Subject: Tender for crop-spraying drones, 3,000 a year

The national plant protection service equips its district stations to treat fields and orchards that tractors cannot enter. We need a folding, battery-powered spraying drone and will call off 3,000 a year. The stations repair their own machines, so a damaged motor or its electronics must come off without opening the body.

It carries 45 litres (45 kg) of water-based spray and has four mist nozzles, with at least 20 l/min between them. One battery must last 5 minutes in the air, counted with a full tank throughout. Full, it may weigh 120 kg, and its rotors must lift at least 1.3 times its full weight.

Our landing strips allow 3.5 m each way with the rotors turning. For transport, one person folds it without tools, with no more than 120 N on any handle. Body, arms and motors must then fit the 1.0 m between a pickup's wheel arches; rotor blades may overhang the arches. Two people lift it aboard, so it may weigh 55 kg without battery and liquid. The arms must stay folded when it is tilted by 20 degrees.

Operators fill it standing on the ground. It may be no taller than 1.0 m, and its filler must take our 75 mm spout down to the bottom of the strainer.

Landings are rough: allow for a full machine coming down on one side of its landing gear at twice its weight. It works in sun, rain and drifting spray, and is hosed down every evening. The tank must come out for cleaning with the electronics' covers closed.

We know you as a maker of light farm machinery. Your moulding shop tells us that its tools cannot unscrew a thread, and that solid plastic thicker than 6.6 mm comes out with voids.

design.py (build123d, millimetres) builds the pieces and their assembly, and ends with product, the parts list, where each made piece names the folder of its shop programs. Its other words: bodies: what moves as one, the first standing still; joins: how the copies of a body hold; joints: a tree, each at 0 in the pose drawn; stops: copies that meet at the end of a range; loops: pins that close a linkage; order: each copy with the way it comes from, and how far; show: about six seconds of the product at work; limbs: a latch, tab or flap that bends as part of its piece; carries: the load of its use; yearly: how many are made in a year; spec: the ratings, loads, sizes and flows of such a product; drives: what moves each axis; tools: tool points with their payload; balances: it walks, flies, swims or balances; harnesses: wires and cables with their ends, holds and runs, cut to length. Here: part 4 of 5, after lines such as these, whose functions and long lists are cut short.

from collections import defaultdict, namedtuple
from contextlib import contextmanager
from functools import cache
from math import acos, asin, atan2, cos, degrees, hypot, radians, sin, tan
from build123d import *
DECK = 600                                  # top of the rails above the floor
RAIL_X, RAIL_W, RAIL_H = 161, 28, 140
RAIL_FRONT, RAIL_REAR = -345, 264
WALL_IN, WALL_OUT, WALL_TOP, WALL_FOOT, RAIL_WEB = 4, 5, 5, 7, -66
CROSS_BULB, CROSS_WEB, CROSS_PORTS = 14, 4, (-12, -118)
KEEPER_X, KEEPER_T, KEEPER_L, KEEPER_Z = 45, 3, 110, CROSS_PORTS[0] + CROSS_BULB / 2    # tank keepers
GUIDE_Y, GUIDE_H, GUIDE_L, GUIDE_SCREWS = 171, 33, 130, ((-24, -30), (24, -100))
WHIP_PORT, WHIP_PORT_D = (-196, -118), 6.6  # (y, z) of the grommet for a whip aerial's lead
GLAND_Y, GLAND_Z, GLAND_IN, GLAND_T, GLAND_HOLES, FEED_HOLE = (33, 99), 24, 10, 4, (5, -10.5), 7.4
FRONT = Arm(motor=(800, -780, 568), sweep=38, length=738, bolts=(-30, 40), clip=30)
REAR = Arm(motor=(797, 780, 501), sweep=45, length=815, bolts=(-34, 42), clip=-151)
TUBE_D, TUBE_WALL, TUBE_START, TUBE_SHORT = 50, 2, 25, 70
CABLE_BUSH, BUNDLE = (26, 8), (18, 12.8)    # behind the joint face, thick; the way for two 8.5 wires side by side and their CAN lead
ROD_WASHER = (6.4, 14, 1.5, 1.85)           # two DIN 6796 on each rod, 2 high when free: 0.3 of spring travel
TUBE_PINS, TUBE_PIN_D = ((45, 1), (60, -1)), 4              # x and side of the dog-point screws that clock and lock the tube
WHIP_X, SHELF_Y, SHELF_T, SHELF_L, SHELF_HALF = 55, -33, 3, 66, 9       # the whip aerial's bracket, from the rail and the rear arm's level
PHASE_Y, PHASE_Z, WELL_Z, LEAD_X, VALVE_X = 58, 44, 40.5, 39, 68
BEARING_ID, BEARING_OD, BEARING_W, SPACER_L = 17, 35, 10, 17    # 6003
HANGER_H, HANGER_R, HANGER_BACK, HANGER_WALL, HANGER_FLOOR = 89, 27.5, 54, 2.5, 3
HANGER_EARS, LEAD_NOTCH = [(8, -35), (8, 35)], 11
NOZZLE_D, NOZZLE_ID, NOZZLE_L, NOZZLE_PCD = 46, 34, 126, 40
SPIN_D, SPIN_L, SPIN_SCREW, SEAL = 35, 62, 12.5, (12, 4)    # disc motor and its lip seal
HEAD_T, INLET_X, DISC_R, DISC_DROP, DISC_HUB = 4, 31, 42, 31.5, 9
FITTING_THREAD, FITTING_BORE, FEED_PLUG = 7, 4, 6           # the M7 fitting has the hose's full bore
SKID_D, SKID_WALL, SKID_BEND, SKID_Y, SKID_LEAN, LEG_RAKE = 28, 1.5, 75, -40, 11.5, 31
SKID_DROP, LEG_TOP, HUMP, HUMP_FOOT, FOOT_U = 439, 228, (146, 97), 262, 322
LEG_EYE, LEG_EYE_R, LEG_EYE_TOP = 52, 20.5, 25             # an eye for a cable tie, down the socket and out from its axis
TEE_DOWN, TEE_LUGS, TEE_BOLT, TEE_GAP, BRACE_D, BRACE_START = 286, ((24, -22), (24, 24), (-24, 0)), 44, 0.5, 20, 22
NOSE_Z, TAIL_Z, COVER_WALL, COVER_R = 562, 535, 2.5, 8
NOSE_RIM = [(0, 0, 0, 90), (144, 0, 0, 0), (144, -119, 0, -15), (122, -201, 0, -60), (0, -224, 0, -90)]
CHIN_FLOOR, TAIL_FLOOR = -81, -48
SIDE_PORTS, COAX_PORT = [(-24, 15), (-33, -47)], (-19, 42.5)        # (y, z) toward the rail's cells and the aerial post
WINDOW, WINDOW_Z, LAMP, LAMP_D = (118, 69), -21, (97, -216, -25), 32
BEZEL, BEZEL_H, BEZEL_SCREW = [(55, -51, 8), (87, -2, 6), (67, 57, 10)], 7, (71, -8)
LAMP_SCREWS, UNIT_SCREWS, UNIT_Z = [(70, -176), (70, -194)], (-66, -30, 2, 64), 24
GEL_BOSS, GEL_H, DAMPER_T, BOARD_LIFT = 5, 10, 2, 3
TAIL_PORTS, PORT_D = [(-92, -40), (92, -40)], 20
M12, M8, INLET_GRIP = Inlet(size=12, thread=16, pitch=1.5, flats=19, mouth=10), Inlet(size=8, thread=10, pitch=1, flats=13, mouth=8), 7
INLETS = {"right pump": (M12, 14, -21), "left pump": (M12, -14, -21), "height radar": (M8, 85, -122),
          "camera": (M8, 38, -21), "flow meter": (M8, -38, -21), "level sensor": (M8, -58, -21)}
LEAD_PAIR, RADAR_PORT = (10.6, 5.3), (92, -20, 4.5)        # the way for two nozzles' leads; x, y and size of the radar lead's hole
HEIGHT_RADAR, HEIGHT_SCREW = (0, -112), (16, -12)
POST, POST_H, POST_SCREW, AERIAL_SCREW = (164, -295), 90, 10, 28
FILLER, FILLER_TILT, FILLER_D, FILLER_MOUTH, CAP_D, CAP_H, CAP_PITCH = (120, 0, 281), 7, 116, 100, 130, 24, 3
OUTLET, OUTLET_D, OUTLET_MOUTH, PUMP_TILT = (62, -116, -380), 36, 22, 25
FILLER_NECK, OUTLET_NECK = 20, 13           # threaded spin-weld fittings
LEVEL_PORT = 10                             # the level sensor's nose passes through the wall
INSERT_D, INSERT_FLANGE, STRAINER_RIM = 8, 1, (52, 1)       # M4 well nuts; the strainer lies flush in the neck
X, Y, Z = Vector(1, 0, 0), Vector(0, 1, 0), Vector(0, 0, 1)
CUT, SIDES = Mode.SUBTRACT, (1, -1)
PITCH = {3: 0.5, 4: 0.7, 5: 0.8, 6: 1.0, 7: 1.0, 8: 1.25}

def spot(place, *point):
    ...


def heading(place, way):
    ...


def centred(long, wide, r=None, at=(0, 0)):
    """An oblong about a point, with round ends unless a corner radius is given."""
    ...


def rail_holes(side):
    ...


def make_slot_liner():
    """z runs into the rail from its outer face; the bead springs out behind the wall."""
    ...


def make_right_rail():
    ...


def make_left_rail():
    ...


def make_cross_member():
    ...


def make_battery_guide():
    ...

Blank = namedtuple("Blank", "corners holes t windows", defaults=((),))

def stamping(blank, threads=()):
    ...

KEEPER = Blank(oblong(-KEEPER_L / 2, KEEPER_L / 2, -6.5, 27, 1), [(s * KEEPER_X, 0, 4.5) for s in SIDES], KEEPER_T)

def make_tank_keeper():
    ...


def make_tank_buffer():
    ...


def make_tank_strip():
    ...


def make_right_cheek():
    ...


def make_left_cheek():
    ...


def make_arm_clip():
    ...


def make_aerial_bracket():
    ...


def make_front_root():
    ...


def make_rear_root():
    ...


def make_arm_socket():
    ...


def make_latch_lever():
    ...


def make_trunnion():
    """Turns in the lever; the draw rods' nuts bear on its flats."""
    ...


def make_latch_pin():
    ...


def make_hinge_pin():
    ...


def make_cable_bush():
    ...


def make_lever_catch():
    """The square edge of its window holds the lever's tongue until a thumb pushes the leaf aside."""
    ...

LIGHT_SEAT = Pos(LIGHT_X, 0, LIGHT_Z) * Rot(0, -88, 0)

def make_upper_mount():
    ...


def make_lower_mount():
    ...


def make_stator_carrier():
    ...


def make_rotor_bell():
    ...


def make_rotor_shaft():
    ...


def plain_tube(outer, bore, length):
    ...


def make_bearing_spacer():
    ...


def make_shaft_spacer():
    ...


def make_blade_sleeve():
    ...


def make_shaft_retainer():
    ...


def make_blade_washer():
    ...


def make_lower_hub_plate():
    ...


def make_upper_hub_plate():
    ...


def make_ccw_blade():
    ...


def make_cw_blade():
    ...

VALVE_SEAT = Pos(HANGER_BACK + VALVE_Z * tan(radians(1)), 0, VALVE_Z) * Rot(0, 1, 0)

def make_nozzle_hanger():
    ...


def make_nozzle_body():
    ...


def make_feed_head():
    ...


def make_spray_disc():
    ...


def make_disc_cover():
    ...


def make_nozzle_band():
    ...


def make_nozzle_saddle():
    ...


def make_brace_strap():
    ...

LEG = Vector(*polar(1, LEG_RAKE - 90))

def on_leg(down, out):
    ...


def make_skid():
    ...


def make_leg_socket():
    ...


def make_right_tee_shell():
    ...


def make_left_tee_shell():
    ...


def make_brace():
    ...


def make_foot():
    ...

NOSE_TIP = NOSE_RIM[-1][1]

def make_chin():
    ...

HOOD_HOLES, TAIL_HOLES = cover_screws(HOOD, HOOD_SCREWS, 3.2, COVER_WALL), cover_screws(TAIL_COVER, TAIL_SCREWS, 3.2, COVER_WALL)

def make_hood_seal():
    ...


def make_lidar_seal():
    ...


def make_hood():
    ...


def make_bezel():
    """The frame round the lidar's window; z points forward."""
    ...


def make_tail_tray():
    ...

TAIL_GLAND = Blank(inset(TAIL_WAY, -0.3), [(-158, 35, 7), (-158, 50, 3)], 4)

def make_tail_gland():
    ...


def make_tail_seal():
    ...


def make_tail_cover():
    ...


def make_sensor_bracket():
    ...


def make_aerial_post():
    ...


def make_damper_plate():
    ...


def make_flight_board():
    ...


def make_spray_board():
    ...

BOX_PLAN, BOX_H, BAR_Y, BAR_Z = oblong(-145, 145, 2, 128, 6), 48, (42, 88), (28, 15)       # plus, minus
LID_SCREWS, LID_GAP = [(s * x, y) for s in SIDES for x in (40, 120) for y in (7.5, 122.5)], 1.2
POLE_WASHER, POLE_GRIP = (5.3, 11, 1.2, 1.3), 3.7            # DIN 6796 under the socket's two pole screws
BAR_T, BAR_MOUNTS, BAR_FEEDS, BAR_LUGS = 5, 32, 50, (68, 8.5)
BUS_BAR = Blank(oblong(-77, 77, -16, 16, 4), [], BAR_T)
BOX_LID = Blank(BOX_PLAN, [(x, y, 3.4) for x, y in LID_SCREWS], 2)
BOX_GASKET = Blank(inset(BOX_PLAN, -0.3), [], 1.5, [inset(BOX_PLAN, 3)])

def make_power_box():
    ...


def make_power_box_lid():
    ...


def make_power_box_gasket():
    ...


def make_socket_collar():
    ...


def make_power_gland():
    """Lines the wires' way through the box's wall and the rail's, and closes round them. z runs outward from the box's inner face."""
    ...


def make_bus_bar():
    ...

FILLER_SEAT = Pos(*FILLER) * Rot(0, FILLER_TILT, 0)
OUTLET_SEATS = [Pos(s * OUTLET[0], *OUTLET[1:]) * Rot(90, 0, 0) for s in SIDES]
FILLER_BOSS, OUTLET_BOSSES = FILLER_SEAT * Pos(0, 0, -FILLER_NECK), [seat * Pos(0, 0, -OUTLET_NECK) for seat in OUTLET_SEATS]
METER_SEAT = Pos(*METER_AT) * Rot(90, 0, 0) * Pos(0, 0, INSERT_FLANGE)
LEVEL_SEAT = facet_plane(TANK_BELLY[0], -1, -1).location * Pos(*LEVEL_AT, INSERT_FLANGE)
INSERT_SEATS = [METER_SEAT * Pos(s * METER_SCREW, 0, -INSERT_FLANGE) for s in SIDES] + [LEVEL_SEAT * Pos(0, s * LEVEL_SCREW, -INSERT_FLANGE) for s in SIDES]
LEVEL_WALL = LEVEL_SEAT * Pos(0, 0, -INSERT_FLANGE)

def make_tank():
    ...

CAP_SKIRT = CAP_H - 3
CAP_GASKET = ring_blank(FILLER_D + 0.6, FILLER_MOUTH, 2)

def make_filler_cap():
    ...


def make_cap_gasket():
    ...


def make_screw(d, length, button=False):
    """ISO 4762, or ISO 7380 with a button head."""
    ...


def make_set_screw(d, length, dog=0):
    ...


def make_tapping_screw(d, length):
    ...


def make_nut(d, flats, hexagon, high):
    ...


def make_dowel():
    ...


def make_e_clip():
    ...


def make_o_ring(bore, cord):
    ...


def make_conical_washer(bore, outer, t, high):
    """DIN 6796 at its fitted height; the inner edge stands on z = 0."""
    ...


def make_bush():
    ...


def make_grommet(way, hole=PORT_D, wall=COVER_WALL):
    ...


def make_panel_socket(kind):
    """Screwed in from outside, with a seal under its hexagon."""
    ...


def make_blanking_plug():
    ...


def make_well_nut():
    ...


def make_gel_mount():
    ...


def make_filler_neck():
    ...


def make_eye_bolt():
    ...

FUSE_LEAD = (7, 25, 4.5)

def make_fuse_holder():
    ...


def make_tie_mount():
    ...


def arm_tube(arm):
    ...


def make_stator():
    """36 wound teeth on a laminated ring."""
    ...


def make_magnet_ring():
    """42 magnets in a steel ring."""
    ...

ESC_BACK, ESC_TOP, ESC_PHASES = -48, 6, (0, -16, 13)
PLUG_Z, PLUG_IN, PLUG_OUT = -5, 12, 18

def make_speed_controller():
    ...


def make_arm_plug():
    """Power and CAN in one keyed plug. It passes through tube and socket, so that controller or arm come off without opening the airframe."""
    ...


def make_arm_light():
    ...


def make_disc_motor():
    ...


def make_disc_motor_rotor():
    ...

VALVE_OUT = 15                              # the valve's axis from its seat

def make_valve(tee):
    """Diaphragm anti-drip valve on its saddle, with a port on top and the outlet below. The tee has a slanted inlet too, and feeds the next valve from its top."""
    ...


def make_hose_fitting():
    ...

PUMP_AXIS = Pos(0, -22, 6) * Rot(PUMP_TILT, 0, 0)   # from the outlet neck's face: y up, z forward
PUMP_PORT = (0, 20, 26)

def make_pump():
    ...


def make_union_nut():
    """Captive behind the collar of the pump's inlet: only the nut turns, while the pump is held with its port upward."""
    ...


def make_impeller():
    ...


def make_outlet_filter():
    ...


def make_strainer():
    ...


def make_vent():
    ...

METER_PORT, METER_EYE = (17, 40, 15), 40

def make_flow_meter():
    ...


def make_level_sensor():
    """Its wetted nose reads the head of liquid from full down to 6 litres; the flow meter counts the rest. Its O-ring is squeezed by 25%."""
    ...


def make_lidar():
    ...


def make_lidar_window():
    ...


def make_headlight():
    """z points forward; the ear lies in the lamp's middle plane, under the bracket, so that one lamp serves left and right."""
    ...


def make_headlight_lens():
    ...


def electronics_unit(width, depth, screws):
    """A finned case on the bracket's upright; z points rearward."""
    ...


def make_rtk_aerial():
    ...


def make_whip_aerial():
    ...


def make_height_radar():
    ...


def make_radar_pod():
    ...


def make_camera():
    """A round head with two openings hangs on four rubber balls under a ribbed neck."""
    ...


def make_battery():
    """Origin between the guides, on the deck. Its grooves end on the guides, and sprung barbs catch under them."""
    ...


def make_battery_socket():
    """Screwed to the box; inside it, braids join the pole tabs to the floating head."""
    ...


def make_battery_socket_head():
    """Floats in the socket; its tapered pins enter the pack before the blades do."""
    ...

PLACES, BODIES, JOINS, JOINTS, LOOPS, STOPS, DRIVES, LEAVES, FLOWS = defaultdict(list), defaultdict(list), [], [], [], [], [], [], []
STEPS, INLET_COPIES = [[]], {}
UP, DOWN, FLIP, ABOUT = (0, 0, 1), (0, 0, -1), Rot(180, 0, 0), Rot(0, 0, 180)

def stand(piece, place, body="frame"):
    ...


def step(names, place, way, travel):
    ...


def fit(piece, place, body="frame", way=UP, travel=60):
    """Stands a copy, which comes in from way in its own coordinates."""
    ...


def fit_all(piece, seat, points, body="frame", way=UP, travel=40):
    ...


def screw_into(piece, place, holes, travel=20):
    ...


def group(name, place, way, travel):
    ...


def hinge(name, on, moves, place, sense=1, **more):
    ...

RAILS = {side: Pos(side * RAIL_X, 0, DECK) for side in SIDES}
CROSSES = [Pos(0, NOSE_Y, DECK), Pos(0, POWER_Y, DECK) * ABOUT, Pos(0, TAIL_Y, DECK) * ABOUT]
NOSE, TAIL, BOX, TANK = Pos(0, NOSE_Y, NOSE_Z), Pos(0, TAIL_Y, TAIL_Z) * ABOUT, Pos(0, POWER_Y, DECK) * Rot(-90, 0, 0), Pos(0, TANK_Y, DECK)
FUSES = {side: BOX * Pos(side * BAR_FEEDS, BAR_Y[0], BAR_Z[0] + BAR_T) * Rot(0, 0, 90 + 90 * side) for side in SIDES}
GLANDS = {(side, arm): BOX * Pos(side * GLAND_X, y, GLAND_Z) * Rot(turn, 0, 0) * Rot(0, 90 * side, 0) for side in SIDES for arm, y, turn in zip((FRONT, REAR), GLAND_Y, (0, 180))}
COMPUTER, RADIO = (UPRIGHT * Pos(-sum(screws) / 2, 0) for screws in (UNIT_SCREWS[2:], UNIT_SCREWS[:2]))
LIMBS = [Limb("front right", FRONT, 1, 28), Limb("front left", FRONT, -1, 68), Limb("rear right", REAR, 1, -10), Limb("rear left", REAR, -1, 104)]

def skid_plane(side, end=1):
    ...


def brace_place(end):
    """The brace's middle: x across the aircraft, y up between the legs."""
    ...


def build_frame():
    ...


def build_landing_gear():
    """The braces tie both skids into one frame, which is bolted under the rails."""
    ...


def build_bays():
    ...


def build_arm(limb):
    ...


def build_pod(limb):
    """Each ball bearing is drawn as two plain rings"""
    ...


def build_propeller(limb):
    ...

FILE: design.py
def build_tank():
    with group("tank", TANK, UP, 450):
        fit("Tank", TANK)
        JOINS.extend([fit("Filler neck" if boss is FILLER_BOSS else "Outlet neck", TANK * boss), "Tank-1", "weld"] for boss in (FILLER_BOSS, *OUTLET_BOSSES))
        JOINS.extend([fit("Well nut", TANK * seat, travel=20), "Tank-1", "press"] for seat in INSERT_SEATS)     # its screw swells it behind the wall
    for place in CROSSES[:2]:
        way = [Z * 70, heading(seat := place * Pos(0, CROSS_BULB / 2, KEEPER_Z), Y * -50)]
        pair = [stand(piece, seat) for piece in ("Tank buffer", "Tank keeper")]
        STEPS[-1].extend({"put": [name], "path": way} for name in pair)
        JOINS.append([*pair, "glue"])
        fit_all("Screw M4x8", seat * Pos(0, 0, KEEPER_T), [h[:2] for h in KEEPER.holes])
    fit("Sensor O-ring", TANK * LEVEL_WALL * Pos(0, 0, 0.75), travel=20)
    for piece, seat, inserts in (("Flow meter", METER_SEAT, INSERT_SEATS[:2]), ("Level sensor", LEVEL_SEAT, INSERT_SEATS[2:])):
        fit(piece, TANK * seat, travel=30)
        step([stand("Screw M4x16", TANK * insert * Pos(0, 0, INSERT_FLANGE + 3)) for insert in inserts], seat, UP, 40)
    for name, seat in zip(("right pump", "left pump"), OUTLET_SEATS):
        fit("Outlet filter", TANK * seat)
        pump = [stand("Pump", TANK * seat), stand("Pump impeller", TANK * seat * PUMP_AXIS, name)]
        step([*pump, stand("Pump union nut", TANK * seat)], seat, UP, 25)
        hinge(name, "frame", name, TANK * seat * PUMP_AXIS * Pos(0, 0, 45))
        DRIVES.append({"joint": name, "by": pump, "rated": 0.15, "peak": 0.3, "speed": 9000 * 6, "brake": False})
    JOINS.extend(["Tank-1", rail, "rests"] for rail in ("Right rail-1", "Left rail-1"))     # and the two keepers hold it down


def close_up():
    JOINS.append([fit("Hood seal", NOSE, travel=130), "Chin-1", "glue"])
    for cover, place, holes in (("Hood", NOSE, HOOD_HOLES), ("Tail cover", TAIL, TAIL_HOLES)):
        fit(cover, place, travel=130)
        screw_into("Tapping screw 2.9x9.5", place, holes)
    fit("Bezel", seat := NOSE * Pos(0, NOSE_TIP, 0) * Rot(90, 0, 0))
    fit_all("Tapping screw 2.9x9.5", seat * Pos(0, BEZEL_SCREW[1], 2), [(s * BEZEL_SCREW[0], 0) for s in SIDES])
    for side, rail in RAILS.items():
        fit("Right cheek" if side > 0 else "Left cheek", seat := rail * Pos(0, RAIL_FRONT, RAIL_WEB) * Rot(90, 0, 0))
        fit("Tapping screw 4.2x16", seat * Pos(0, 0, 2.5), travel=80)
    for side in SIDES:
        fit("Aerial post", post := Pos(side * POST[0], POST[1], DECK) * Rot(0, 0, 90 - 90 * side))
        fit_all("Screw M4x8", post * Pos(RAIL_X - POST[0], 0, COVER_WALL), [(0, s * POST_SCREW) for s in SIDES], travel=100)
        fit("RTK aerial", post * Pos(0, 0, POST_H))
        fit_all("Tapping screw 2.9x9.5", post * Pos(0, 0, POST_H + 2.5), [(0, s * AERIAL_SCREW) for s in SIDES])
    neck = TANK * FILLER_SEAT
    fit("Filler strainer", neck * Pos(0, 0, -STRAINER_RIM[1]), travel=100)
    with group("cap", neck, UP, 40):
        cap = fit("Filler cap", lid := neck * Pos(0, 0, 0.85 * CAP_GASKET.t), "cap")
        JOINS.extend([[fit("Cap gasket", lid * FLIP, "cap"), cap, "press"], [fit("Vent valve", lid, "cap", DOWN), cap, "press"]])     # the valve is buttoned in
    JOINTS.append({"name": "cap", "type": "screw", "on": "frame", "moves": "cap", "at": neck.position, "axis": heading(neck, Z), "pitch": CAP_PITCH, "range": [0, 2250], "comes_out": True})
    fit("Battery", Pos(0, GUIDE_Y, DECK), travel=300)
    JOINS.extend(["Battery-1", f"Battery guide-{k}", "snap"] for k in (1, 2))      # the pack's own latches, which its handle draws back


build_frame()
build_landing_gear()
build_bays()
for each in LIMBS:
    build_arm(each)
    build_pod(each)
build_tank()
with group("power box lid", BOX, -Y, 140):
    JOINS.append([fit("Power box lid", BOX * Pos(0, 0, BOX_H + LID_GAP)), fit("Power box gasket", BOX * Pos(0, 0, BOX_H + LID_GAP - BOX_GASKET.t), way=DOWN), "glue"])
fit_all("Tapping screw 2.9x9.5", BOX * Pos(0, 0, BOX_H + LID_GAP + BOX_LID.t), LID_SCREWS, travel=20)
for each in LIMBS:
    build_propeller(each)
close_up()


# ================================================================ wires and hoses
# 53 V, up to 330 A: battery, with its fuse and switch, to the bus bars. Taking it out isolates everything; the controllers stop when CAN commands cease.
#   4 rotors, 66 A each in a loaded hover at 97 kg, up to 81 A at 107 kg, and 175 A for seconds: speed controller in the pod, on AWG6 and a screened CAN cable; AWG6 phases, 82 A.
#   Each controller plugs in and feeds its arm's light. The rotors' feeds have no fuses of their own, since one that opened would drop the aircraft.
#   On the plus bar, two 20 A fuses guard the AWG14 feeds of the spray boards, and a 5 A fuse the AWG20 feed of the flight board.
#   4 disc motors, 3.6 A each, and 2 pumps, 2.6 A each: own drivers, on the spray boards' outputs J2 to J5 (5 A fuse, PWM, tacho).
# The full pack stands at 61 V: every board has a 64 V suppressor and 100 V converters.
#   The computer takes the pack's voltage through a 2 A fuse on the nose's spray board, and feeds lidar and camera. The camera's video goes on to the radio by Ethernet.
# 12 V, 1 A on each of the three boards. Nose: flow meter, level sensor. Tail: obstacle radar. Flight board: RTK radio and height radar, each with a fuse.
#   Each headlight has a converter of its own on the flight board.
# 3.3 V on each board: its controller and sensors. The flight board's has a converter to itself, fed through diodes from its own feed and from the nose link.
# The payload's CAN bus ends in 120 ohms on each spray board. The rotors' bus is a star at 500 kbit/s with 60 ohms at its hub and none in the controllers.
HARNESSES = []
FREE = {                                    # free lengths between ends and holds
    "front right arm": [777, 405, 60, 71, 58, 100], "front right phases": [98], "front right light": [155],
    "front left arm": [777, 410, 60, 71, 58, 200], "front left phases": [98], "front left light": [155],
    "rear right arm": [864, 150, 74, 57, 540, 92], "rear right phases": [98], "rear right light": [155],
    "rear left arm": [864, 147, 74, 57, 540, 220], "rear left phases": [98], "rear left light": [155],
    "nose feed": [410, 95, 100, 100, 260], "tail feed": [225, 170, 80, 115], "nose link": [70], "tail link": [110, 590, 260],
    "video": [85], "lidar": [110], "computer": [140], "radio": [115],
    "height radar": [140], "height radar socket": [150], "camera": [315], "camera socket": [180],
    "flow meter": [85], "flow meter socket": [115], "level sensor": [210], "level sensor socket": [115],
    "right headlight": [100], "right RTK aerial": [310], "right whip aerial": [500], "right pump": [180, 90], "right pump socket": [130], "right pump hose": [111],
    "left headlight": [265], "left RTK aerial": [220], "left whip aerial": [405], "left pump": [180, 90], "left pump socket": [150], "left pump hose": [111],
    "rear right boom": [225, 286, 355, 99, 60.5, 145, 272, 66, 64, 105, 105, 200, 303], "rear right outer lead": [599, 66], "rear right through hose": [545],
    "rear right outer hose": [120], "rear right inner hose": [120], "rear left boom": [225, 286, 355, 99, 60.5, 145, 272, 66, 64, 105, 105, 200, 303],
    "rear left outer lead": [599, 66], "rear left through hose": [545], "rear left outer hose": [120], "rear left inner hose": [120],
    "obstacle radar": [100, 145, 85, 175, 170]}
FLIGHT, NOSE_BOARD, TAIL_CARD = "Flight board-1", "Spray board-1", "Spray board-2"
WORLD, HOSE_D = Location(), 10


def socket_of(board, number):
    return {"board": board, "ref": f"J{number}", "keyed": "by length and label", "fitted_in_place": True}


def end_on(copy, by, place, at, out, row=None, **more):
    return {"on": copy, "by": by, "at": spot(place, *at), "out": heading(place, out).normalized(), **more} | ({"row": heading(place, row)} if row else {})


def hold(place, at, along, **how):
    return {"at": spot(place, *at), "along": heading(place, along), **how}


def via(place, *points):
    return [spot(place, *p) for p in points]


def side_port(side, upper, dy, dz):
    """A lead bedded in silicone in a grommet of the chin's flank."""
    y, z = SIDE_PORTS[not upper]
    return hold(NOSE, (side * (NOSE_RIM[1][0] - 3), y + dy, z + dz), X, by="glue", on=f"Grommet-{3 - side - upper}")


def in_gland(side, arm, hole):
    limb = next(limb for limb in LIMBS if (limb.side, limb.arm) == (side, arm))
    return hold(GLANDS[side, arm], (0, GLAND_HOLES[hole], GLAND_T / 2 - GLAND_IN), Z, by=limb.gland)


def in_tail_gland(hole):
    return hold(PLACES["Tail gland"][0], (*TAIL_GLAND.holes[hole][:2], TAIL_GLAND.t / 2), Z, by="Tail gland-1")


def harness(name, after, ends, runs, holds=None, cover=None, **conductors):
    """Each 0 in the runs takes the next free length of this harness. The cover is on the first run."""
    lengths = iter(FREE.get(name, ()))
    runs = [[next(lengths, 0) if isinstance(item, int) else item for item in run] for run in runs]
    if cover:
        runs[0] = {"via": runs[0], "cover": cover}
    HARNESSES.append({"name": name, "after": after, "ends": ends, "holds": holds or {}, "runs": runs, **conductors})


def lead(name, after, start, way, finish, cable, holds=None):
    """A hold that stands in the way itself is a sealed port."""
    ports = {"port": item for item in way if isinstance(item, dict)}
    way = [part for item in way for part in (("port", 0) if isinstance(item, dict) else (item,))]
    harness(name, after, {"a": start, "b": finish}, [["a", 0, *way, "b"]], (holds or {}) | ports, cables=[cable | {"from": "a", "to": "b"}])


def plugged(unit, after, start, outside, inside, finish, cable, holds=None):
    """A unit's lead up to its socket under the chin, and the socket's own leads inside."""
    kind, x, y = INLETS[unit]
    copy, seat = INLET_COPIES[unit], NOSE * Pos(x, y, CHIN_FLOOR)
    lead(unit, after, start, outside, end_on(copy, f"M{kind.size} {4 + (unit == 'camera')}", seat, (0, 0, -kind.mouth), -Z, keyed="by length and label"), cable, holds)
    lead(f"{unit} socket", "Lidar-1", end_on(copy, "lead", seat, (0, 0, INLET_GRIP + 1), Z, X), inside, finish, cable)


def cable_of(kind, d, nets, amps):
    return {"kind": kind, "d": d, "cores": [[net, str(k), str(k), colour, amps if k < 3 else 0.05] for k, (net, colour) in enumerate(zip(nets, ("red", "black", "white", "blue")), 1)]}


def motor_cable(output, amps):
    return cable_of("4x0.5 flex cable", 5.4, (f"VM{output}", "GND", f"PWM{output}", f"TACH{output}"), amps)


def sensor_cable(amps, plus="+12V", data=("CANH", "CANL")):
    return cable_of("4x0.14 twisted pair cable", 3.8, (plus, "GND", *data), amps)


def hose(d, bore, colour="black"):
    return {"kind": f"{colour} PU hose {d}x{bore}", "d": d}


def lug(pole, x, y, out):
    return end_on(f"Bus bar-{pole + 1}", "ring M5", BOX, (x, BAR_Y[pole] + y, BAR_Z[pole] + BUS_BAR.t), out, Z)


def wire_arm(limb, plug):
    side, front = limb.side, limb.arm is FRONT
    way, z = -1 if front else 1, limb.arm.motor[2]
    mirrored = lambda *points: [Vector(side * x, y, up) for x, y, up in points]
    rings = [lug(pole, side * BAR_LUGS[0], way * BAR_LUGS[1], (side, way * 0.75 * (pole == front), 0)) for pole in (0, 1)]
    signal = ([*mirrored((168, -297, 573)), "port", 0, *mirrored((115, -303, 574))] if front
              else [*mirrored((166, 130, 512), (166, 60, 520), (166, -270, 519)), "port", 0, *mirrored((112, -312, 542))])
    harness(f"{limb.name} arm", f"@{limb.name} controller",
            {"esc": end_on(limb.esc, "heavy-duty 5", limb.pod, (ESC_BACK - PLUG_OUT, 0, PLUG_Z), -X, Y, drawn=limb.plug, amps=100, mm2=14), "plus": rings[0], "minus": rings[1], "can": socket_of(FLIGHT, plug)},
            [["esc", 0, *via(limb.tube, *[(limb.arm.length - 130 - 70 * k, 14 * (-1) ** k, -6) for k in range(8)]), "bush",
              0, *mirrored(*([(160, -250, z), (163, 25, z - 5)] if front else [(163, 125, z), (163, 95, z + 5)])), "gland"],
             ["gland", 0, "plus"], ["gland", 0, "minus"], ["bush", 0, *signal, "can"]],
            {"bush": hold(limb.joint, (-CABLE_BUSH[0] - CABLE_BUSH[1] / 2, 0, 0), X, by=limb.bush), "gland": in_gland(side, limb.arm, 0),
             "port": side_port(side, front, *((-2, -3) if front else (-3.5, 4)))}, "braid",
            wires=[["VBAT", "esc.1", "plus.1", "AWG6 silicone red", 66], ["GND", "esc.5", "minus.1", "AWG6 silicone black", 66]],
            cables=[{"kind": "3x0.14 screened robot cable", "d": 3.6, "from": "esc", "to": "can",
                     "cores": [["GND", "2", "1", "black", 0.05], ["ESCH", "3", "2", "white", 0.05], ["ESCL", "4", "3", "blue", 0.05]]}])
    harness(f"{limb.name} phases", f"@{limb.name} controller",
            {"esc": end_on(limb.esc, "bullet", limb.pod, ESC_PHASES, Y, X, pitch=9, amps=120, mm2=14),
             "motor": end_on(limb.stator, "lead", limb.pod, (0, PHASE_Y, PHASE_Z), -Z, X, pitch=7.4)},
            [["esc", 0, *via(limb.pod, (-8, 20, 14), (-18, 46, 13)), "motor"]],
            wires=[[phase, f"esc.{k}", f"motor.{k}", f"AWG6 silicone {colour}", 82] for k, (phase, colour) in enumerate(zip("UVW", ("blue", "yellow", "orange")), 1)])
    harness(f"{limb.name} light", f"@{limb.name} controller",
            {"a": end_on(limb.esc, "JST PH 2", limb.pod, (-38, -18, ESC_TOP), Z, Y, fitted_in_place=True), "b": end_on(limb.light, "lead", limb.pod * LIGHT_SEAT, (0, 0, 0), -Z, Y)},
            [["a", 0, *via(limb.pod, (-30, -22, 30), (-60, -3, 35), (-105, 0, 36)), "b"]],
            wires=[["LED+", "a.1", "b.1", "AWG26 red", 0.1], ["LED-", "a.2", "b.2", "AWG26 black", 0.1]])


def wire_boards():
    def feed(fuse, side, board):
        return {"board": socket_of(board, 1), "minus": lug(1, side * BAR_FEEDS, 0, -Y * side),
                "plus": end_on(fuse, "screw", FUSES[side], (-FUSE_LEAD[0], *FUSE_LEAD[1:]), -X, Y, pitch=5, fitted_in_place=True)}

    pair = lambda amps: [["VBAT", "plus.1", "board.2", "AWG14 silicone red", amps], ["GND", "minus.1", "board.1", "AWG14 silicone black", amps]]
    tails = [["gland", 0, "plus"], ["gland", 0, "minus"]]
    harness("nose feed", "@rear left controller", feed("Twin feed fuse-1", -1, NOSE_BOARD) | {"flight": socket_of(FLIGHT, 11)},
            [["gland", 0, (-162, 35, 491), (-163, -270, 508), "port"], *tails, ["port", 0, (-110, -312, 550), "board"],
             ["port", 0, (-118, -330, 545), (-60, -380, 535), (0, -378, 540), "flight"]], {"gland": in_gland(-1, REAR, 1), "port": side_port(-1, False, 3.5, -1)}, "sleeve",
            wires=[*pair(7), ["VFLIGHT", "plus.2", "flight.1", "AWG20 silicone orange", 0.7], ["GND", "minus.1", "flight.2", "AWG20 silicone black", 0.7]])
    harness("tail feed", "@rear left controller", feed("Feed fuse-1", 1, TAIL_CARD),
            [["gland", 0, (160, 95, 576), "wall", 0, (130, 292, 565), (45, 296, 555), "board"], *tails],
            {"gland": in_gland(1, FRONT, 1), "wall": in_tail_gland(0)}, "sleeve", wires=pair(15))
    harness("nose link", "@sensor deck", {"a": socket_of(NOSE_BOARD, 6), "b": socket_of(FLIGHT, 1)}, [["a", 0, (0, -356, 536), "b"]], cover="twisted",
            wires=[[net, f"a.{k}", f"b.{k}", f"AWG22 {colour}", amps] for net, k, _, colour, amps in cable_of("", 0, ("VLINK", "GND", "CANH", "CANL"), 0.1)["cores"]])
    harness("tail link", "@rear left controller", {"a": socket_of(FLIGHT, 6), "b": socket_of(TAIL_CARD, 6)},
            [["a", 0, (112, -320, 574), "port", 0, (160, -270, 584), (160, 20, 588), (160, 220, 586), "wall", 0, (140, 290, 584), (0, 335, 560), "b"]],
            {"port": side_port(1, True, 2, 3), "wall": in_tail_gland(1)}, "twisted",
            wires=[[net, f"a.{k}", f"b.{k + 1}", f"AWG24 {colour}", 0.05] for k, (net, colour) in enumerate((("GND", "black"), ("CANH", "white"), ("CANL", "blue")), 1)])


def wire_nose():
    lead("lidar", "Lidar-1", end_on("Lidar-1", "lead", NOSE, (WINDOW[0] / 2, -175, UNIT_Z), X), via(NOSE, (108, -147, UNIT_Z)),
         end_on("Perception computer-1", "JST GH 8", COMPUTER, (-45, 0, 12), -X, Y), {"kind": "Cat6 with power", "d": 4, "amps": 0.8})
    lead("computer", "Lidar-1", end_on("Perception computer-1", "lead", COMPUTER, (32, 17, 26), Z, X), [(-8, -345, 585)], socket_of(NOSE_BOARD, 9),
         cable_of("4x0.34 twisted pair cable", 4.8, ("VCOMPUTER", "GND", "CANH", "CANL"), 0.7))
    lead("radio", "Lidar-1", end_on("RTK radio-1", "lead", RADIO, (-22, -30, 7), -Y, X), [(15, -395, 538)], socket_of(FLIGHT, 9), sensor_cable(0.35, "VRADIO", ("RADIO_TX", "RADIO_RX")))
    lead("video", "Lidar-1", end_on("RTK radio-1", "JST GH 4", RADIO, (-18, 30, 10), Y, X), [], end_on("Perception computer-1", "JST GH 4", COMPUTER, (3, 30, 10), Y, X),
         {"kind": "Cat6 slim, two pairs", "d": 3, "amps": 0.05})
    plugged("height radar", "Lidar-1", end_on("Height radar-1", "lead", NOSE * Pos(*HEIGHT_RADAR, CHIN_FLOOR), (0, 0, -57), (0.53, 0, -0.85), Y), [(45, -393, 397)], [(83, -385, 540)],
            socket_of(FLIGHT, 10), sensor_cable(0.2, "VRADAR"))
    plugged("camera", "Pump-2", end_on("Camera-1", "lead", Pos(brace_place(-1).position), (10, 22, -40), Y), [(16, -335, 230)], [(36, -305, 575)],
            end_on("Perception computer-1", "JST GH 5", COMPUTER, (-8, 17, 26), Z, X), {"kind": "USB cable", "d": 3.8, "amps": 0.25})
    plugged("flow meter", "Pump-2", end_on("Flow meter-1", "lead", TANK * METER_SEAT, (-22, 20, 28), Z, X), [], [(-30, -305, 545)], socket_of(NOSE_BOARD, 8), sensor_cable(0.1))
    plugged("level sensor", "Pump-2", end_on("Level sensor-1", "lead", TANK * LEVEL_SEAT, (13, 0, 6), X, Y), [(-132, -225, 350), (-85, -280, 395)], [(-66, -305, 545)],
            socket_of(NOSE_BOARD, 7), sensor_cable(0.05))
    for k, side in enumerate(SIDES):
        hand, mirrored = ("right", "left")[k], lambda *points: [Vector(side * x, y, z) for x, y, z in points]
        coax, socket = {"kind": "coax RG178", "d": 1.8}, lambda x: end_on("RTK radio-1", "SMA", RADIO, (-side * x, 17, 20), Z, fitted_in_place=True, keyed="by length and label")
        harness(f"{hand} headlight", "Lidar-1", {"a": end_on(f"Headlight-{k + 1}", "lead", NOSE, (side * LAMP[0], LAMP[1] + 48, LAMP[2]), Y, X), "b": socket_of(FLIGHT, 8 - k)},
                [["a", 0, *([(104, -390, 535)] if side > 0 else [(-70, -420, 525), (70, -418, 525), (96, -385, 528)]), "b"]], cover="twisted",
                wires=[[f"VLAMP{1 - k}", "a.1", "b.1", "AWG24 red", 0.85], ["GND", "a.2", "b.2", "AWG24 black", 0.85]])
        lead(f"{hand} RTK aerial", "Pump-2", end_on(f"RTK aerial-{k + 1}", "U.FL", WORLD, (side * POST[0], POST[1], DECK + POST_H), -Z, exit=-Z),
             mirrored((163, -295, 620), (148, -295, 605.6), (130, -297, 604)), socket(19), coax)
        lead(f"{hand} whip aerial", "Pump-2", end_on(LIMBS[2 + k].whip, "lead", LIMBS[2 + k].clip, (WHIP_X, SHELF_Y + 9, 0), Y),
             mirrored((228, -170, 488), (200, -195, 484), (178, -196, 482), (165, -196, 482), (157, -225, 484), (160, -300, 500), (146, -321, 513), (125, -330, 560)), socket(6.5), coax)
        plugged(f"{hand} pump", "Pump-2", end_on(f"Pump-{k + 1}", "lead", TANK * OUTLET_SEATS[k] * PUMP_AXIS, (0, 26, 36), Y, X),
                ["eye", 0], [(side * 12 - 4, -312, 550 + 10 * k)], socket_of(NOSE_BOARD, 2 + k), motor_cable(1 + k, 2.6),
                {"eye": hold(TANK * METER_SEAT, (side * (METER_EYE + 2.8), 0, 21), Y, tie="Flow meter-1")})
        lead(f"{hand} pump hose", "Pump-2", end_on(f"Pump-{k + 1}", "fitting", TANK * OUTLET_SEATS[k], PUMP_PORT, Y), [],
             end_on("Flow meter-1", "fitting", TANK * METER_SEAT, (side * METER_PORT[0], -METER_PORT[1], METER_PORT[2]), -Y), hose(HOSE_D, 6.5, "clear"))


def wire_boom(limb, k):
    """The hose and both nozzles' leads are tied under the arm, and cross the fold side by side in front of the rear leg."""
    side, (outer, inner), mirrored = limb.side, limb.nozzles().values(), lambda *points: [Vector(limb.side * x, y, z) for x, y, z in points]
    outputs, motor_top = (3 - 2 * k, 4 - 2 * k), (0, 0, SPIN_L - HANGER_H - NOZZLE_L)
    beside = lambda x, behind, d: limb.level * Rot(-limb.hand * behind, 0, 0) * Pos(x, 0, -(TUBE_D + d) / 2)
    inline = lambda out, mate: end_on(limb.boom, "M12 4", beside(392, 25, 15.5), (0, 0, 0), out, mates=mate)     # IEC 61076-2-101, 250 V 4 A
    valves = [lambda at, out, valve=valve, top=top: end_on(valve, "fitting", top * VALVE_SEAT * Pos(VALVE_OUT, 0, 0), at, out) for valve, top in zip(limb.valves, (outer, inner))]
    ties = {f"tie {n}": hold(beside(x, behind, 15.6), (0, 0, 0), X, tie=limb.boom) for n, (x, behind) in enumerate(((200, 25), (295, 70), (355, 70)))}
    mounts = {f"mount {n}": hold(RAILS[side], h.at - h.along * (8.2 + HOSE_D / 2), Y, tie=f"Tie mount-{2 * k + n + 1}") for n, h in enumerate(rail_holes(side)["hose"])}
    leg = hold(skid_plane(side) * Pos(LEG_TOP, 0, 0), on_leg(LEG_EYE, LEG_EYE_TOP + 5.5), Z, tie=f"Leg socket-{2 * k + 1}")
    seals = {which: hold(top, (0, 0, HANGER_FLOOR / 2 - HANGER_H), Z, by=limb.grommets[which]) for which, top in limb.nozzles().items()}
    harness(f"{limb.name} boom", "Pump-2",
            {"meter": end_on("Flow meter-1", "fitting", TANK * METER_SEAT, (side * METER_PORT[0], *METER_PORT[1:]), Y), "valve": valves[1]((16, 0, 20), X + Z),
             "outer": inline(-X, f"{limb.name} outer lead.a"), "inner": end_on(f"Disc motor-{2 * k + 2}", "lead", inner, motor_top, Z, X),
             **{f"out {n}": socket_of(TAIL_CARD, n + 1) for n in outputs}},
            [["meter", 0, *mirrored((45, -258, 445), (100, -263, 447), (148, -238, 447)), "mount 0", 0, "mount 1", 0, *mirrored((235, 200, 425)), "tie 0", 0, "tie 1", 0, "tie 2", 0, "valve"],
             ["tie 2", 0, *via(inner, (70, LEAD_NOTCH, -8), (45, LEAD_NOTCH, -9), (3, 2, -60)), "seal", 0, "inner"],
             ["tie 1", 0, "outer"],
             *[[f"out {n}", 0, *mirrored((66, 296 + 10 * (n - outputs[0]), 552)), "fork"] for n in outputs],
             ["fork", 0, *mirrored((100, 290, 458), (128, 245, 436), (136, 200, 414)), "leg", 0, *mirrored((262, 218, 434)), "tie 0"]],
            ties | mounts | {"leg": leg, "seal": seals["inner"], "fork": hold(PLACES["Twin grommet"][k], (0, 0, COVER_WALL / 2), Z, by=f"Twin grommet-{k + 1}")},
            cables=[hose(HOSE_D, 8) | {"from": "meter", "to": "valve"}, *[motor_cable(n, 3.6) | {"from": f"out {n}", "to": motor} for n, motor in zip(outputs, ("outer", "inner"))]])
    lead(f"{limb.name} outer lead", f"@{limb.name} inner nozzle", inline(X, f"{limb.name} boom.outer") | {"after": "Pump-2"},
         [*via(limb.pod, (-348, 0, -22), (-320, 10, 0), (-75, 9, 16), (0, 10, 26), (LEAD_X, 0, -25), (5, 0, -95)), seals["outer"]],
         end_on(f"Disc motor-{2 * k + 1}", "lead", outer, motor_top, Z, X), motor_cable(outputs[0], 3.6))
    lead(f"{limb.name} through hose", f"@{limb.name} inner nozzle", valves[1]((0, 0, 22), Z), via(limb.pod, (-322, -2, -24), (-280, -3, 12), (-75, -3, 17), (20, -1, 26), (VALVE_X, 0, -15)), valves[0]((0, 0, 22), Z), hose(8, 6))
    for n, (name, top) in enumerate(limb.nozzles().items()):
        lead(f"{limb.name} {name} hose", "Pump-2", valves[n]((0, 0, -32), -Z), [],
             end_on(f"Hose fitting-{2 * k + n + 1}", "fitting", top, (INLET_X, 0, 14 - HANGER_H - NOZZLE_L), Z), hose(6, 4, "clear"))


def wire_radar():
    brace, leg = Pos(brace_place(1).position), skid_plane(-1) * Pos(LEG_TOP, 0, SKID_D / 2 + 2.1)
    port = hold(TAIL, (*RADAR_PORT[:2], TAIL_FLOOR + COVER_WALL / 2), Z, by="glue", on="Tail tray-1")
    lead("obstacle radar", "Pump-2", end_on("Radar pod-1", "lead", brace, (-24, 18, -32.5), Z, X), ["brace", 0, "leg", 0, "leg top", 0, port, (-55, 288, 565)], socket_of(TAIL_CARD, 8), sensor_cable(0.7),
         {"brace": hold(brace, (-100, BRACE_D / 2 + 2.1, 0), X, tie="Brace-2"), **{name: hold(leg, LEG * down, LEG, tie="Skid-2") for name, down in (("leg", 200), ("leg top", 115))}})


for each, number in zip(LIMBS, (2, 4, 3, 5)):
    wire_arm(each, number)
wire_boards()
wire_nose()
for number, each in enumerate(LIMBS[2:]):
    wire_boom(each, number)
wire_radar()


def copies(piece, part):
    return [place * part for place in PLACES[piece]]


if __name__ == "__main__":
    assembly = Compound(children=[
        *copies("Right rail", make_right_rail()),  # Right rail
        *copies("Left rail", make_left_rail()),  # Left rail
        *copies("Cross member", make_cross_member()),  # Cross member
        *copies("Battery guide", make_battery_guide()),  # Battery guide
        *copies("Tank keeper", make_tank_keeper()),  # Tank keeper
        *copies("Tank buffer", make_tank_buffer()),  # Tank buffer
        *copies("Tank strip", make_tank_strip()),  # Tank strip
        *copies("Right cheek", make_right_cheek()),  # Right cheek
        *copies("Left cheek", make_left_cheek()),  # Left cheek
        *copies("Aerial bracket", make_aerial_bracket()),  # Aerial bracket
        *copies("Arm clip", make_arm_clip()),  # Arm clip
        *copies("Front root", make_front_root()),  # Front root
        *copies("Rear root", make_rear_root()),  # Rear root
        *copies("Arm socket", make_arm_socket()),  # Arm socket
        *copies("Latch lever", make_latch_lever()),  # Latch lever
        *copies("Trunnion", make_trunnion()),  # Trunnion

        *copies("Latch pin", make_latch_pin()),  # Latch pin
        *copies("Hinge pin", make_hinge_pin()),  # Hinge pin
        *copies("Lever catch", make_lever_catch()),  # Lever catch
        *copies("Cable bush", make_cable_bush()),  # Cable bush
        *copies("Slot liner", make_slot_liner()),  # Slot liner
        *copies("Upper mount", make_upper_mount()),  # Upper mount
        *copies("Lower mount", make_lower_mount()),  # Lower mount
        *copies("Stator carrier", make_stator_carrier()),  # Stator carrier
        *copies("Rotor bell", make_rotor_bell()),  # Rotor bell
        *copies("Rotor shaft", make_rotor_shaft()),  # Rotor shaft
        *copies("Bearing spacer", make_bearing_spacer()),  # Bearing spacer
        *copies("Shaft spacer", make_shaft_spacer()),  # Shaft spacer
        *copies("Shaft retainer", make_shaft_retainer()),  # Shaft retainer
        *copies("Lower hub plate", make_lower_hub_plate()),  # Lower hub plate
        *copies("Upper hub plate", make_upper_hub_plate()),  # Upper hub plate
        *copies("Blade sleeve", make_blade_sleeve()),  # Blade sleeve
        *copies("Blade washer", make_blade_washer()),  # Blade washer
        *copies("CCW blade", make_ccw_blade()),  # CCW blade
        *copies("CW blade", make_cw_blade()),  # CW blade
        *copies("Nozzle hanger", make_nozzle_hanger()),  # Nozzle hanger
        *copies("Nozzle body", make_nozzle_body()),  # Nozzle body
        *copies("Feed head", make_feed_head()),  # Feed head
        *copies("Spray disc", make_spray_disc()),  # Spray disc
        *copies("Disc cover", make_disc_cover()),  # Disc cover
        *copies("Nozzle band", make_nozzle_band()),  # Nozzle band
        *copies("Nozzle saddle", make_nozzle_saddle()),  # Nozzle saddle
        *copies("Skid", make_skid()),  # Skid
        *copies("Leg socket", make_leg_socket()),  # Leg socket
        *copies("Right tee shell", make_right_tee_shell()),  # Right tee shell
        *copies("Left tee shell", make_left_tee_shell()),  # Left tee shell
        *copies("Brace", make_brace()),  # Brace
        *copies("Brace strap", make_brace_strap()),  # Brace strap
        *copies("Foot", make_foot()),  # Foot
        *copies("Chin", make_chin()),  # Chin
        *copies("Hood", make_hood()),  # Hood
        *copies("Hood seal", make_hood_seal()),  # Hood seal
        *copies("Lidar seal", make_lidar_seal()),  # Lidar seal
        *copies("Bezel", make_bezel()),  # Bezel
        *copies("Tail tray", make_tail_tray()),  # Tail tray
        *copies("Tail cover", make_tail_cover()),  # Tail cover
        *copies("Tail seal", make_tail_seal()),  # Tail seal
        *copies("Tail gland", make_tail_gland()),  # Tail gland
        *copies("Sensor bracket", make_sensor_bracket()),  # Sensor bracket
        *copies("Aerial post", make_aerial_post()),  # Aerial post
        *copies("Flight board", make_flight_board()),  # Flight board
        *copies("Damper plate", make_damper_plate()),  # Damper plate
        *copies("Spray board", make_spray_board()),  # Spray board
        *copies("Power box", make_power_box()),  # Power box
        *copies("Power box lid", make_power_box_lid()),  # Power box lid
        *copies("Power box gasket", make_power_box_gasket()),  # Power box gasket
        *copies("Socket collar", make_socket_collar()),  # Socket collar
        *copies("Power gland", make_power_gland()),  # Power gland
        *copies("Bus bar", make_bus_bar()),  # Bus bar
        *copies("Tank", make_tank()),  # Tank
        *copies("Filler cap", make_filler_cap()),  # Filler cap
        *copies("Cap gasket", make_cap_gasket()),  # Cap gasket
        *copies("Screw M3x6", make_screw(3, 6)),  # Screw M3x6
        *copies("Screw M3x8", make_screw(3, 8)),  # Screw M3x8
        *copies("Screw M3x10", make_screw(3, 10)),  # Screw M3x10
        *copies("Screw M4x8", make_screw(4, 8)),  # Screw M4x8
        *copies("Screw M4x10", make_screw(4, 10)),  # Screw M4x10
        *copies("Screw M4x12", make_screw(4, 12)),  # Screw M4x12
        *copies("Screw M4x16", make_screw(4, 16)),  # Screw M4x16
        *copies("Screw M4x35", make_screw(4, 35)),  # Screw M4x35
        *copies("Screw M5x8", make_screw(5, 8)),  # Screw M5x8
        *copies("Screw M5x10", make_screw(5, 10)),  # Screw M5x10
        *copies("Screw M5x16", make_screw(5, 16)),  # Screw M5x16
        *copies("Screw M5x45", make_screw(5, 45)),  # Screw M5x45
        *copies("Screw M6x16", make_screw(6, 16)),  # Screw M6x16
        *copies("Button screw M4x6", make_screw(4, 6, True)),  # Button screw M4x6
        *copies("Button screw M4x8", make_screw(4, 8, True)),  # Button screw M4x8
        *copies("Button screw M8x40", make_screw(8, 40, True)),  # Button screw M8x40
        *copies("Tapping screw 2.9x9.5", make_tapping_screw(2.9, 9.5)),  # Tapping screw 2.9x9.5
        *copies("Tapping screw 4.2x16", make_tapping_screw(4.2, 16)),  # Tapping screw 4.2x16
        *copies("Lock nut M4", make_nut(4, 7, 3.2, 5)),  # Lock nut M4
        *copies("Lock nut M5", make_nut(5, 8, 4.7, 6.2)),  # Lock nut M5
        *copies("Lock nut M6", make_nut(6, 10, 5.2, 6.9)),  # Lock nut M6
        *copies("Plug M6x6", make_set_screw(FEED_PLUG, 6)),  # Plug M6x6
        *copies("Tube screw", make_set_screw(6, 8, TUBE_PIN_D)),  # Tube screw
        *copies("Lock nut M8", make_nut(8, 13, 6.8, 9.2)),  # Lock nut M8
        *copies("Thin nut M6", make_nut(6, 10, 3.2, 3.2)),  # Thin nut M6
        *copies("Conical washer M5", make_conical_washer(*POLE_WASHER)),  # Conical washer M5
        *copies("Conical washer M6", make_conical_washer(*ROD_WASHER)),  # Conical washer M6
        *copies("Lever pin", make_dowel()),  # Lever pin
        *copies("Clip 5", make_e_clip()),  # Clip 5
        *copies("Bearing outer ring", plain_tube(BEARING_OD, 22.84, BEARING_W)),  # Bearing outer ring
        *copies("Bearing inner ring", plain_tube(22.8, BEARING_ID, BEARING_W)),  # Bearing inner ring
        *copies("Front arm tube", arm_tube(FRONT)),  # Front arm tube
        *copies("Rear arm tube", arm_tube(REAR)),  # Rear arm tube
        *copies("Hinge bush", make_bush()),  # Hinge bush
        *copies("Grommet", make_grommet((PORT_D - 4, PORT_D - 4))),  # Grommet
        *copies("Twin grommet", make_grommet(LEAD_PAIR)),  # Twin grommet
        *copies("Nozzle grommet", make_grommet((LEAD_PAIR[1], LEAD_PAIR[1]), PORT_D, HANGER_FLOOR)),  # Nozzle grommet
        *copies("Small grommet", make_grommet((4, 4), WHIP_PORT_D, WALL_OUT)),  # Small grommet
        *copies("Panel socket M12", make_panel_socket(M12)),  # Panel socket M12
        *copies("Panel socket M8", make_panel_socket(M8)),  # Panel socket M8
        *copies("Blanking plug", make_blanking_plug()),  # Blanking plug
        *copies("Vent membrane", stamping(Blank(centred(52, 26, 3), [], 0.3))),  # Vent membrane
        *copies("Board spacer", plain_tube(6, 3.2, BOARD_LIFT)),  # Board spacer
        *copies("Gel mount", make_gel_mount()),  # Gel mount
        *copies("Well nut", make_well_nut()),  # Well nut
        *copies("Draw rod", make_eye_bolt()),  # Draw rod
        *copies("Feed fuse", make_fuse_holder()),  # Feed fuse
        *copies("Twin feed fuse", make_fuse_holder()),  # Twin feed fuse
        *copies("Filler neck", make_filler_neck()),  # Filler neck
        *copies("Outlet neck", plain_tube(OUTLET_D, OUTLET_MOUTH, OUTLET_NECK)),  # Outlet neck
        *copies("Tie mount", make_tie_mount()),  # Tie mount
        *copies("Stator", make_stator()),  # Stator
        *copies("Magnet ring", make_magnet_ring()),  # Magnet ring
        *copies("Speed controller", make_speed_controller()),  # Speed controller
        *copies("Arm plug", make_arm_plug()),  # Arm plug
        *copies("Front arm light", make_arm_light()),  # Front arm light
        *copies("Rear arm light", make_arm_light()),  # Rear arm light
        *copies("Disc motor", make_disc_motor()),  # Disc motor
        *copies("Disc motor rotor", make_disc_motor_rotor()),  # Disc motor rotor
        *copies("Lip seal", plain_tube(SEAL[0], 5, SEAL[1])),  # Lip seal
        *copies("Anti-drip valve", make_valve(True)),  # Anti-drip valve
        *copies("End anti-drip valve", make_valve(False)),  # End anti-drip valve
        *copies("Hose fitting", make_hose_fitting()),  # Hose fitting
        *copies("Pump", make_pump()),  # Pump
        *copies("Pump union nut", make_union_nut()),  # Pump union nut
        *copies("Pump impeller", make_impeller()),  # Pump impeller
        *copies("Outlet filter", make_outlet_filter()),  # Outlet filter
        *copies("Filler strainer", make_strainer()),  # Filler strainer
        *copies("Vent valve", make_vent()),  # Vent valve
        *copies("Flow meter", make_flow_meter()),  # Flow meter
        *copies("Level sensor", make_level_sensor()),  # Level sensor
        *copies("Sensor O-ring", make_o_ring(LEVEL_PORT, 2)),  # Sensor O-ring
        *copies("Lidar", make_lidar()),  # Lidar
        *copies("Lidar window", make_lidar_window()),  # Lidar window
        *copies("Headlight", make_headlight()),  # Headlight
        *copies("Headlight lens", make_headlight_lens()),  # Headlight lens
        *copies("Perception computer", electronics_unit(90, 26, UNIT_SCREWS[2:])),  # Perception computer
        *copies("RTK radio", electronics_unit(60, 20, UNIT_SCREWS[:2])),  # RTK radio
        *copies("RTK aerial", make_rtk_aerial()),  # RTK aerial
        *copies("Whip aerial", make_whip_aerial()),  # Whip aerial
        *copies("Height radar", make_height_radar()),  # Height radar
        *copies("Radar pod", make_radar_pod()),  # Radar pod
        *copies("Camera", make_camera()),  # Camera
        *copies("Battery", make_battery()),  # Battery
        *copies("Battery socket", make_battery_socket()),  # Battery socket
        *copies("Battery socket head", make_battery_socket_head()),  # Battery socket head
    ])


def made(folder, material, finish, **more):
    return {"folder": folder, "material": material, "finish": finish, **more}


def bought(name, material, finish, grams, **more):
    return {"bought": name, "material": material, "finish": finish, "grams": grams, **more}


def thread(male, d, pitch, place, z0, z1):
    return {"male": male, "d": d, "pitch": pitch, "from": spot(place, 0, 0, z0), "to": spot(place, 0, 0, z1)}


def taps(d, points, z0, z1, place=Location()):
    return [thread(False, d, PITCH[d], place * Pos(*p), z0, z1) for p in points]


EXTRUDED, FORGED, SHEET, DIE_CAST, STAINLESS, NYLON, ASA = "aluminium 6063-T6", "aluminium 6061-T6", "aluminium 5052-H32", "aluminium A380", "stainless steel 304", "PA6-GF30", "ASA"
HARDENED = "stainless steel 420"
BLACK, ANODISED = "#1d1d1e paint", "#1d1d1e anodised aluminium"
MATT, BLUE, WHITE, STEEL = "#242424 plastic", "#2b3f9e plastic", "#f1eee6 plastic", "stainless steel"
MOTOR, DISC_MOTOR = "frameless outrunner motor 130x30, 36N42P, 52 rpm/V, 54 V 4800 W", "sealed brushless motor 35x62 with driver, 54 V 190 W"
PUMP, LIDAR, HEADLIGHT = "brushless motor 54 V 140 W with driver and impeller pump head, 12 l/min, M36x2 union inlet", "lidar 120 degrees, 12 V 18 W", "LED headlight 12 V 10 W"
BATTERY_SOCKET = "floating two-pole blade battery connector 360 A, 720 A peak, with guide pins, sealed"

product = {
    "name": "Folding crop-spraying quadcopter",
    "yearly": 3000,
    "pieces": {
        "Right rail": made("right_rail", EXTRUDED, ANODISED),
        "Left rail": made("left_rail", EXTRUDED, ANODISED),
        "Cross member": made("cross_member", EXTRUDED, ANODISED),
        "Battery guide": made("battery_guide", EXTRUDED, ANODISED),
        "Tank keeper": made("tank_keeper", SHEET, ANODISED),
        "Tank buffer": made("tank_buffer", "rubber EPDM", "black rubber"),
        "Tank strip": made("tank_strip", "rubber EPDM", "black rubber"),
        "Right cheek": made("right_cheek", ASA, MATT),
        "Left cheek": made("left_cheek", ASA, MATT),
        "Aerial bracket": made("aerial_bracket", NYLON, MATT),
        "Arm clip": made("arm_clip", "TPU", MATT),  # 64 Shore D
        "Front root": made("front_root", FORGED, ANODISED),
        "Rear root": made("rear_root", FORGED, ANODISED),
        "Arm socket": made("arm_socket", FORGED, ANODISED),
        "Latch lever": made("latch_lever", FORGED, ANODISED),
        "Trunnion": made("trunnion", HARDENED, STEEL),
        "Latch pin": made("latch_pin", HARDENED, STEEL),
        "Hinge pin": made("hinge_pin", HARDENED, STEEL),
        "Lever catch": made("lever_catch", "stainless spring steel 301", STEEL, flexible=True),
        "Cable bush": made("cable_bush", "rubber EPDM", "black rubber"),
        "Slot liner": made("slot_liner", "rubber EPDM", "black rubber"),
        "Upper mount": made("upper_mount", DIE_CAST, "#2b2a28 paint"),
        "Lower mount": made("lower_mount", DIE_CAST, "#2b2a28 paint"),
        "Stator carrier": made("stator_carrier", DIE_CAST, "aluminium"),
        "Rotor bell": made("rotor_bell", DIE_CAST, "#34322f paint"),
        "Rotor shaft": made("rotor_shaft", HARDENED, STEEL),
        "Bearing spacer": made("bearing_spacer", FORGED, "aluminium"),
        "Shaft spacer": made("shaft_spacer", FORGED, "aluminium"),
        "Shaft retainer": made("shaft_retainer", STAINLESS, STEEL),
        "Lower hub plate": made("lower_hub_plate", FORGED, ANODISED),
        "Upper hub plate": made("upper_hub_plate", FORGED, ANODISED),
        "Blade sleeve": made("blade_sleeve", "stainless steel 303", STEEL),
        "Blade washer": made("blade_washer", "PET", "white plastic"),
        "CCW blade": made("ccw_blade", NYLON, MATT),
        "CW blade": made("cw_blade", NYLON, MATT),
        "Nozzle hanger": made("nozzle_hanger", NYLON, MATT),
        "Nozzle body": made("nozzle_body", FORGED, "#0f74d0 anodised aluminium"),
        "Feed head": made("feed_head", FORGED, "#14284a anodised aluminium"),
        "Spray disc": made("spray_disc", "acetal (POM)", "#3c3a38 plastic"),
        "Disc cover": made("disc_cover", "acetal (POM)", "#3c3a38 plastic"),
        "Nozzle band": made("nozzle_band", EXTRUDED, ANODISED),
        "Nozzle saddle": made("nozzle_saddle", EXTRUDED, ANODISED),
        "Skid": made("skid", FORGED, BLACK),
        "Leg socket": made("leg_socket", FORGED, ANODISED),
        "Right tee shell": made("right_tee_shell", NYLON, MATT),
        "Left tee shell": made("left_tee_shell", NYLON, MATT),
        "Brace": made("brace", FORGED, ANODISED),
        "Brace strap": made("brace_strap", EXTRUDED, ANODISED),
        "Foot": made("foot", "rubber EPDM", "dark grey rubber"),
        "Chin": made("chin", ASA, MATT),
        "Hood": made("hood", ASA, BLUE),
        "Hood seal": made("hood_seal", "rubber EPDM", "black rubber"),
        "Lidar seal": made("lidar_seal", "rubber EPDM", "black rubber"),
        "Bezel": made("bezel", ASA, "#3c3a38 plastic"),
        "Tail tray": made("tail_tray", ASA, MATT),
        "Tail cover": made("tail_cover", ASA, BLUE),
        "Tail seal": made("tail_seal", "rubber EPDM", "black rubber"),
        "Tail gland": made("tail_gland", "rubber EPDM", "black rubber"),
        "Sensor bracket": made("sensor_bracket", SHEET, "aluminium"),
        "Aerial post": made("aerial_post", NYLON, MATT),
        "Flight board": made("flight_board", "FR4", "green"),
        "Damper plate": made("damper_plate", "brass C260", "brass"),
        "Spray board": made("spray_board", "FR4", "green"),
        "Power box": made("power_box", "PA6-GF30 V0", MATT),
        "Power box lid": made("power_box_lid", "PC V0", MATT),
        "Power box gasket": made("power_box_gasket", "rubber EPDM", "black rubber"),
        "Socket collar": made("socket_collar", "rubber EPDM", "black rubber"),
        "Power gland": made("power_gland", "rubber EPDM", "black rubber"),
        "Bus bar": made("bus_bar", "copper", "tin"),
        "Tank": made("tank", "HDPE", WHITE),
        "Filler cap": made("filler_cap", "PP", "#3c3a38 plastic", threads=[thread(False, FILLER_D, CAP_PITCH, Location(), -6, -CAP_SKIRT)]),
        "Cap gasket": made("cap_gasket", "rubber EPDM", "black rubber"),
        # Screws in tapped holes come with a locking patch, DIN 267-28
        "Screw M3x6": {"bought": "ISO4762 M3x6", "material": STAINLESS, "finish": STEEL},
        "Screw M3x8": {"bought": "ISO4762 M3x8", "material": STAINLESS, "finish": STEEL},
        "Screw M3x10": {"bought": "ISO4762 M3x10", "material": STAINLESS, "finish": STEEL},
        "Screw M4x8": {"bought": "ISO4762 M4x8", "material": STAINLESS, "finish": STEEL},
        "Screw M4x10": {"bought": "ISO4762 M4x10", "material": STAINLESS, "finish": STEEL},
        "Screw M4x12": {"bought": "ISO4762 M4x12", "material": STAINLESS, "finish": STEEL},
        "Screw M4x16": {"bought": "ISO4762 M4x16", "material": STAINLESS, "finish": STEEL},
        "Screw M4x35": {"bought": "ISO4762 M4x35", "material": STAINLESS, "finish": STEEL},
        "Screw M5x8": {"bought": "ISO4762 M5x8", "material": STAINLESS, "finish": STEEL},
        "Screw M5x10": {"bought": "ISO4762 M5x10", "material": STAINLESS, "finish": STEEL},
        "Screw M5x16": {"bought": "ISO4762 M5x16", "material": STAINLESS, "finish": STEEL},
        "Screw M5x45": {"bought": "ISO4762 M5x45", "material": STAINLESS, "finish": STEEL},
        "Screw M6x16": {"bought": "ISO4762 M6x16", "material": STAINLESS, "finish": STEEL},
        "Button screw M4x6": {"bought": "ISO7380 M4x6", "material": STAINLESS, "finish": STEEL},
        "Button screw M4x8": {"bought": "ISO7380 M4x8", "material": STAINLESS, "finish": STEEL},
        "Button screw M8x40": {"bought": "ISO7380 M8x40", "material": STAINLESS, "finish": STEEL},
        "Tapping screw 2.9x9.5": {"bought": "TAPPING 2.9x9.5", "material": STAINLESS, "finish": STEEL},
        "Tapping screw 4.2x16": {"bought": "TAPPING 4.2x16", "material": STAINLESS, "finish": STEEL},
        "Lock nut M4": {"bought": "ISO10511 M4", "material": STAINLESS, "finish": STEEL},
        "Lock nut M5": {"bought": "ISO7040 M5", "material": STAINLESS, "finish": STEEL},
        "Lock nut M6": {"bought": "ISO7040 M6", "material": STAINLESS, "finish": STEEL},
        "Plug M6x6": {"bought": "ISO4026 M6x6", "material": STAINLESS, "finish": STEEL},
        "Tube screw": bought("dog-point set screw ISO 4028 M6x8", STAINLESS, STEEL, 1, threads=[thread(True, 6, 1, Location(), 0, -5)]),
        "Lock nut M8": {"bought": "ISO7040 M8", "material": STAINLESS, "finish": STEEL},
        "Thin nut M6": {"bought": "ISO4035 M6", "material": STAINLESS, "finish": STEEL},
        "Conical washer M5": bought("conical washer DIN 6796 M5", "stainless spring steel 301", STEEL, 0.7),
        "Conical washer M6": bought("conical washer DIN 6796 M6", "stainless spring steel 301", STEEL, 1.4),
        "Lever pin": {"bought": "ISO2338 6x18", "material": HARDENED, "finish": STEEL},
        "Clip 5": {"bought": "DIN6799 5", "material": STAINLESS, "finish": STEEL},
        "Bearing outer ring": {"bought": "BEARING 6003"},
        "Bearing inner ring": {"bought": "BEARING 6003"},
        "Front arm tube": bought("carbon fibre tube 50x46, cut to 643 and drilled", "carbon fibre", "#2b2a28 plastic", 300),
        "Rear arm tube": bought("carbon fibre tube 50x46, cut to 720 and drilled", "carbon fibre", "#2b2a28 plastic", 335),
        "Hinge bush": bought("flanged plain bush 10x12x17, PTFE-lined bronze", "phosphor bronze", "bronze", 6),
        "Grommet": bought("rubber grommet 16x20", "rubber EPDM", "black rubber", 1),
        "Twin grommet": bought("sealing grommet for a 20 mm hole and two 5.4 mm cables", "rubber EPDM", "black rubber", 2.5),
        "Nozzle grommet": bought("sealing grommet for a 20 mm hole and one 5.4 mm cable", "rubber EPDM", "black rubber", 3),
        "Small grommet": bought("rubber grommet 4x6.6 for a 5 mm wall", "rubber EPDM", "black rubber", 0.3),
        "Panel socket M12": bought("M12 panel socket with leads, 250 V 4 A, IP67, M16x1.5 neck", "PA6", MATT, 9, threads=[thread(True, M12.thread, M12.pitch, Location(), 0, INLET_GRIP + 1)]),
        "Panel socket M8": bought("M8 panel socket with leads, 30 V 4 A, IP67, M10x1 neck", "PA6", MATT, 4, threads=[thread(True, M8.thread, M8.pitch, Location(), 0, INLET_GRIP + 1)]),
        "Blanking plug": bought("gland blanking plug 8 mm", "PA6", MATT, 0.6),
        "Vent membrane": bought("self-adhesive waterproof vent membrane 52x26", "PET", MATT, 0.5),
        "Board spacer": bought("nylon spacer 6x3.2x3", "PA6", "white plastic", 0.1),
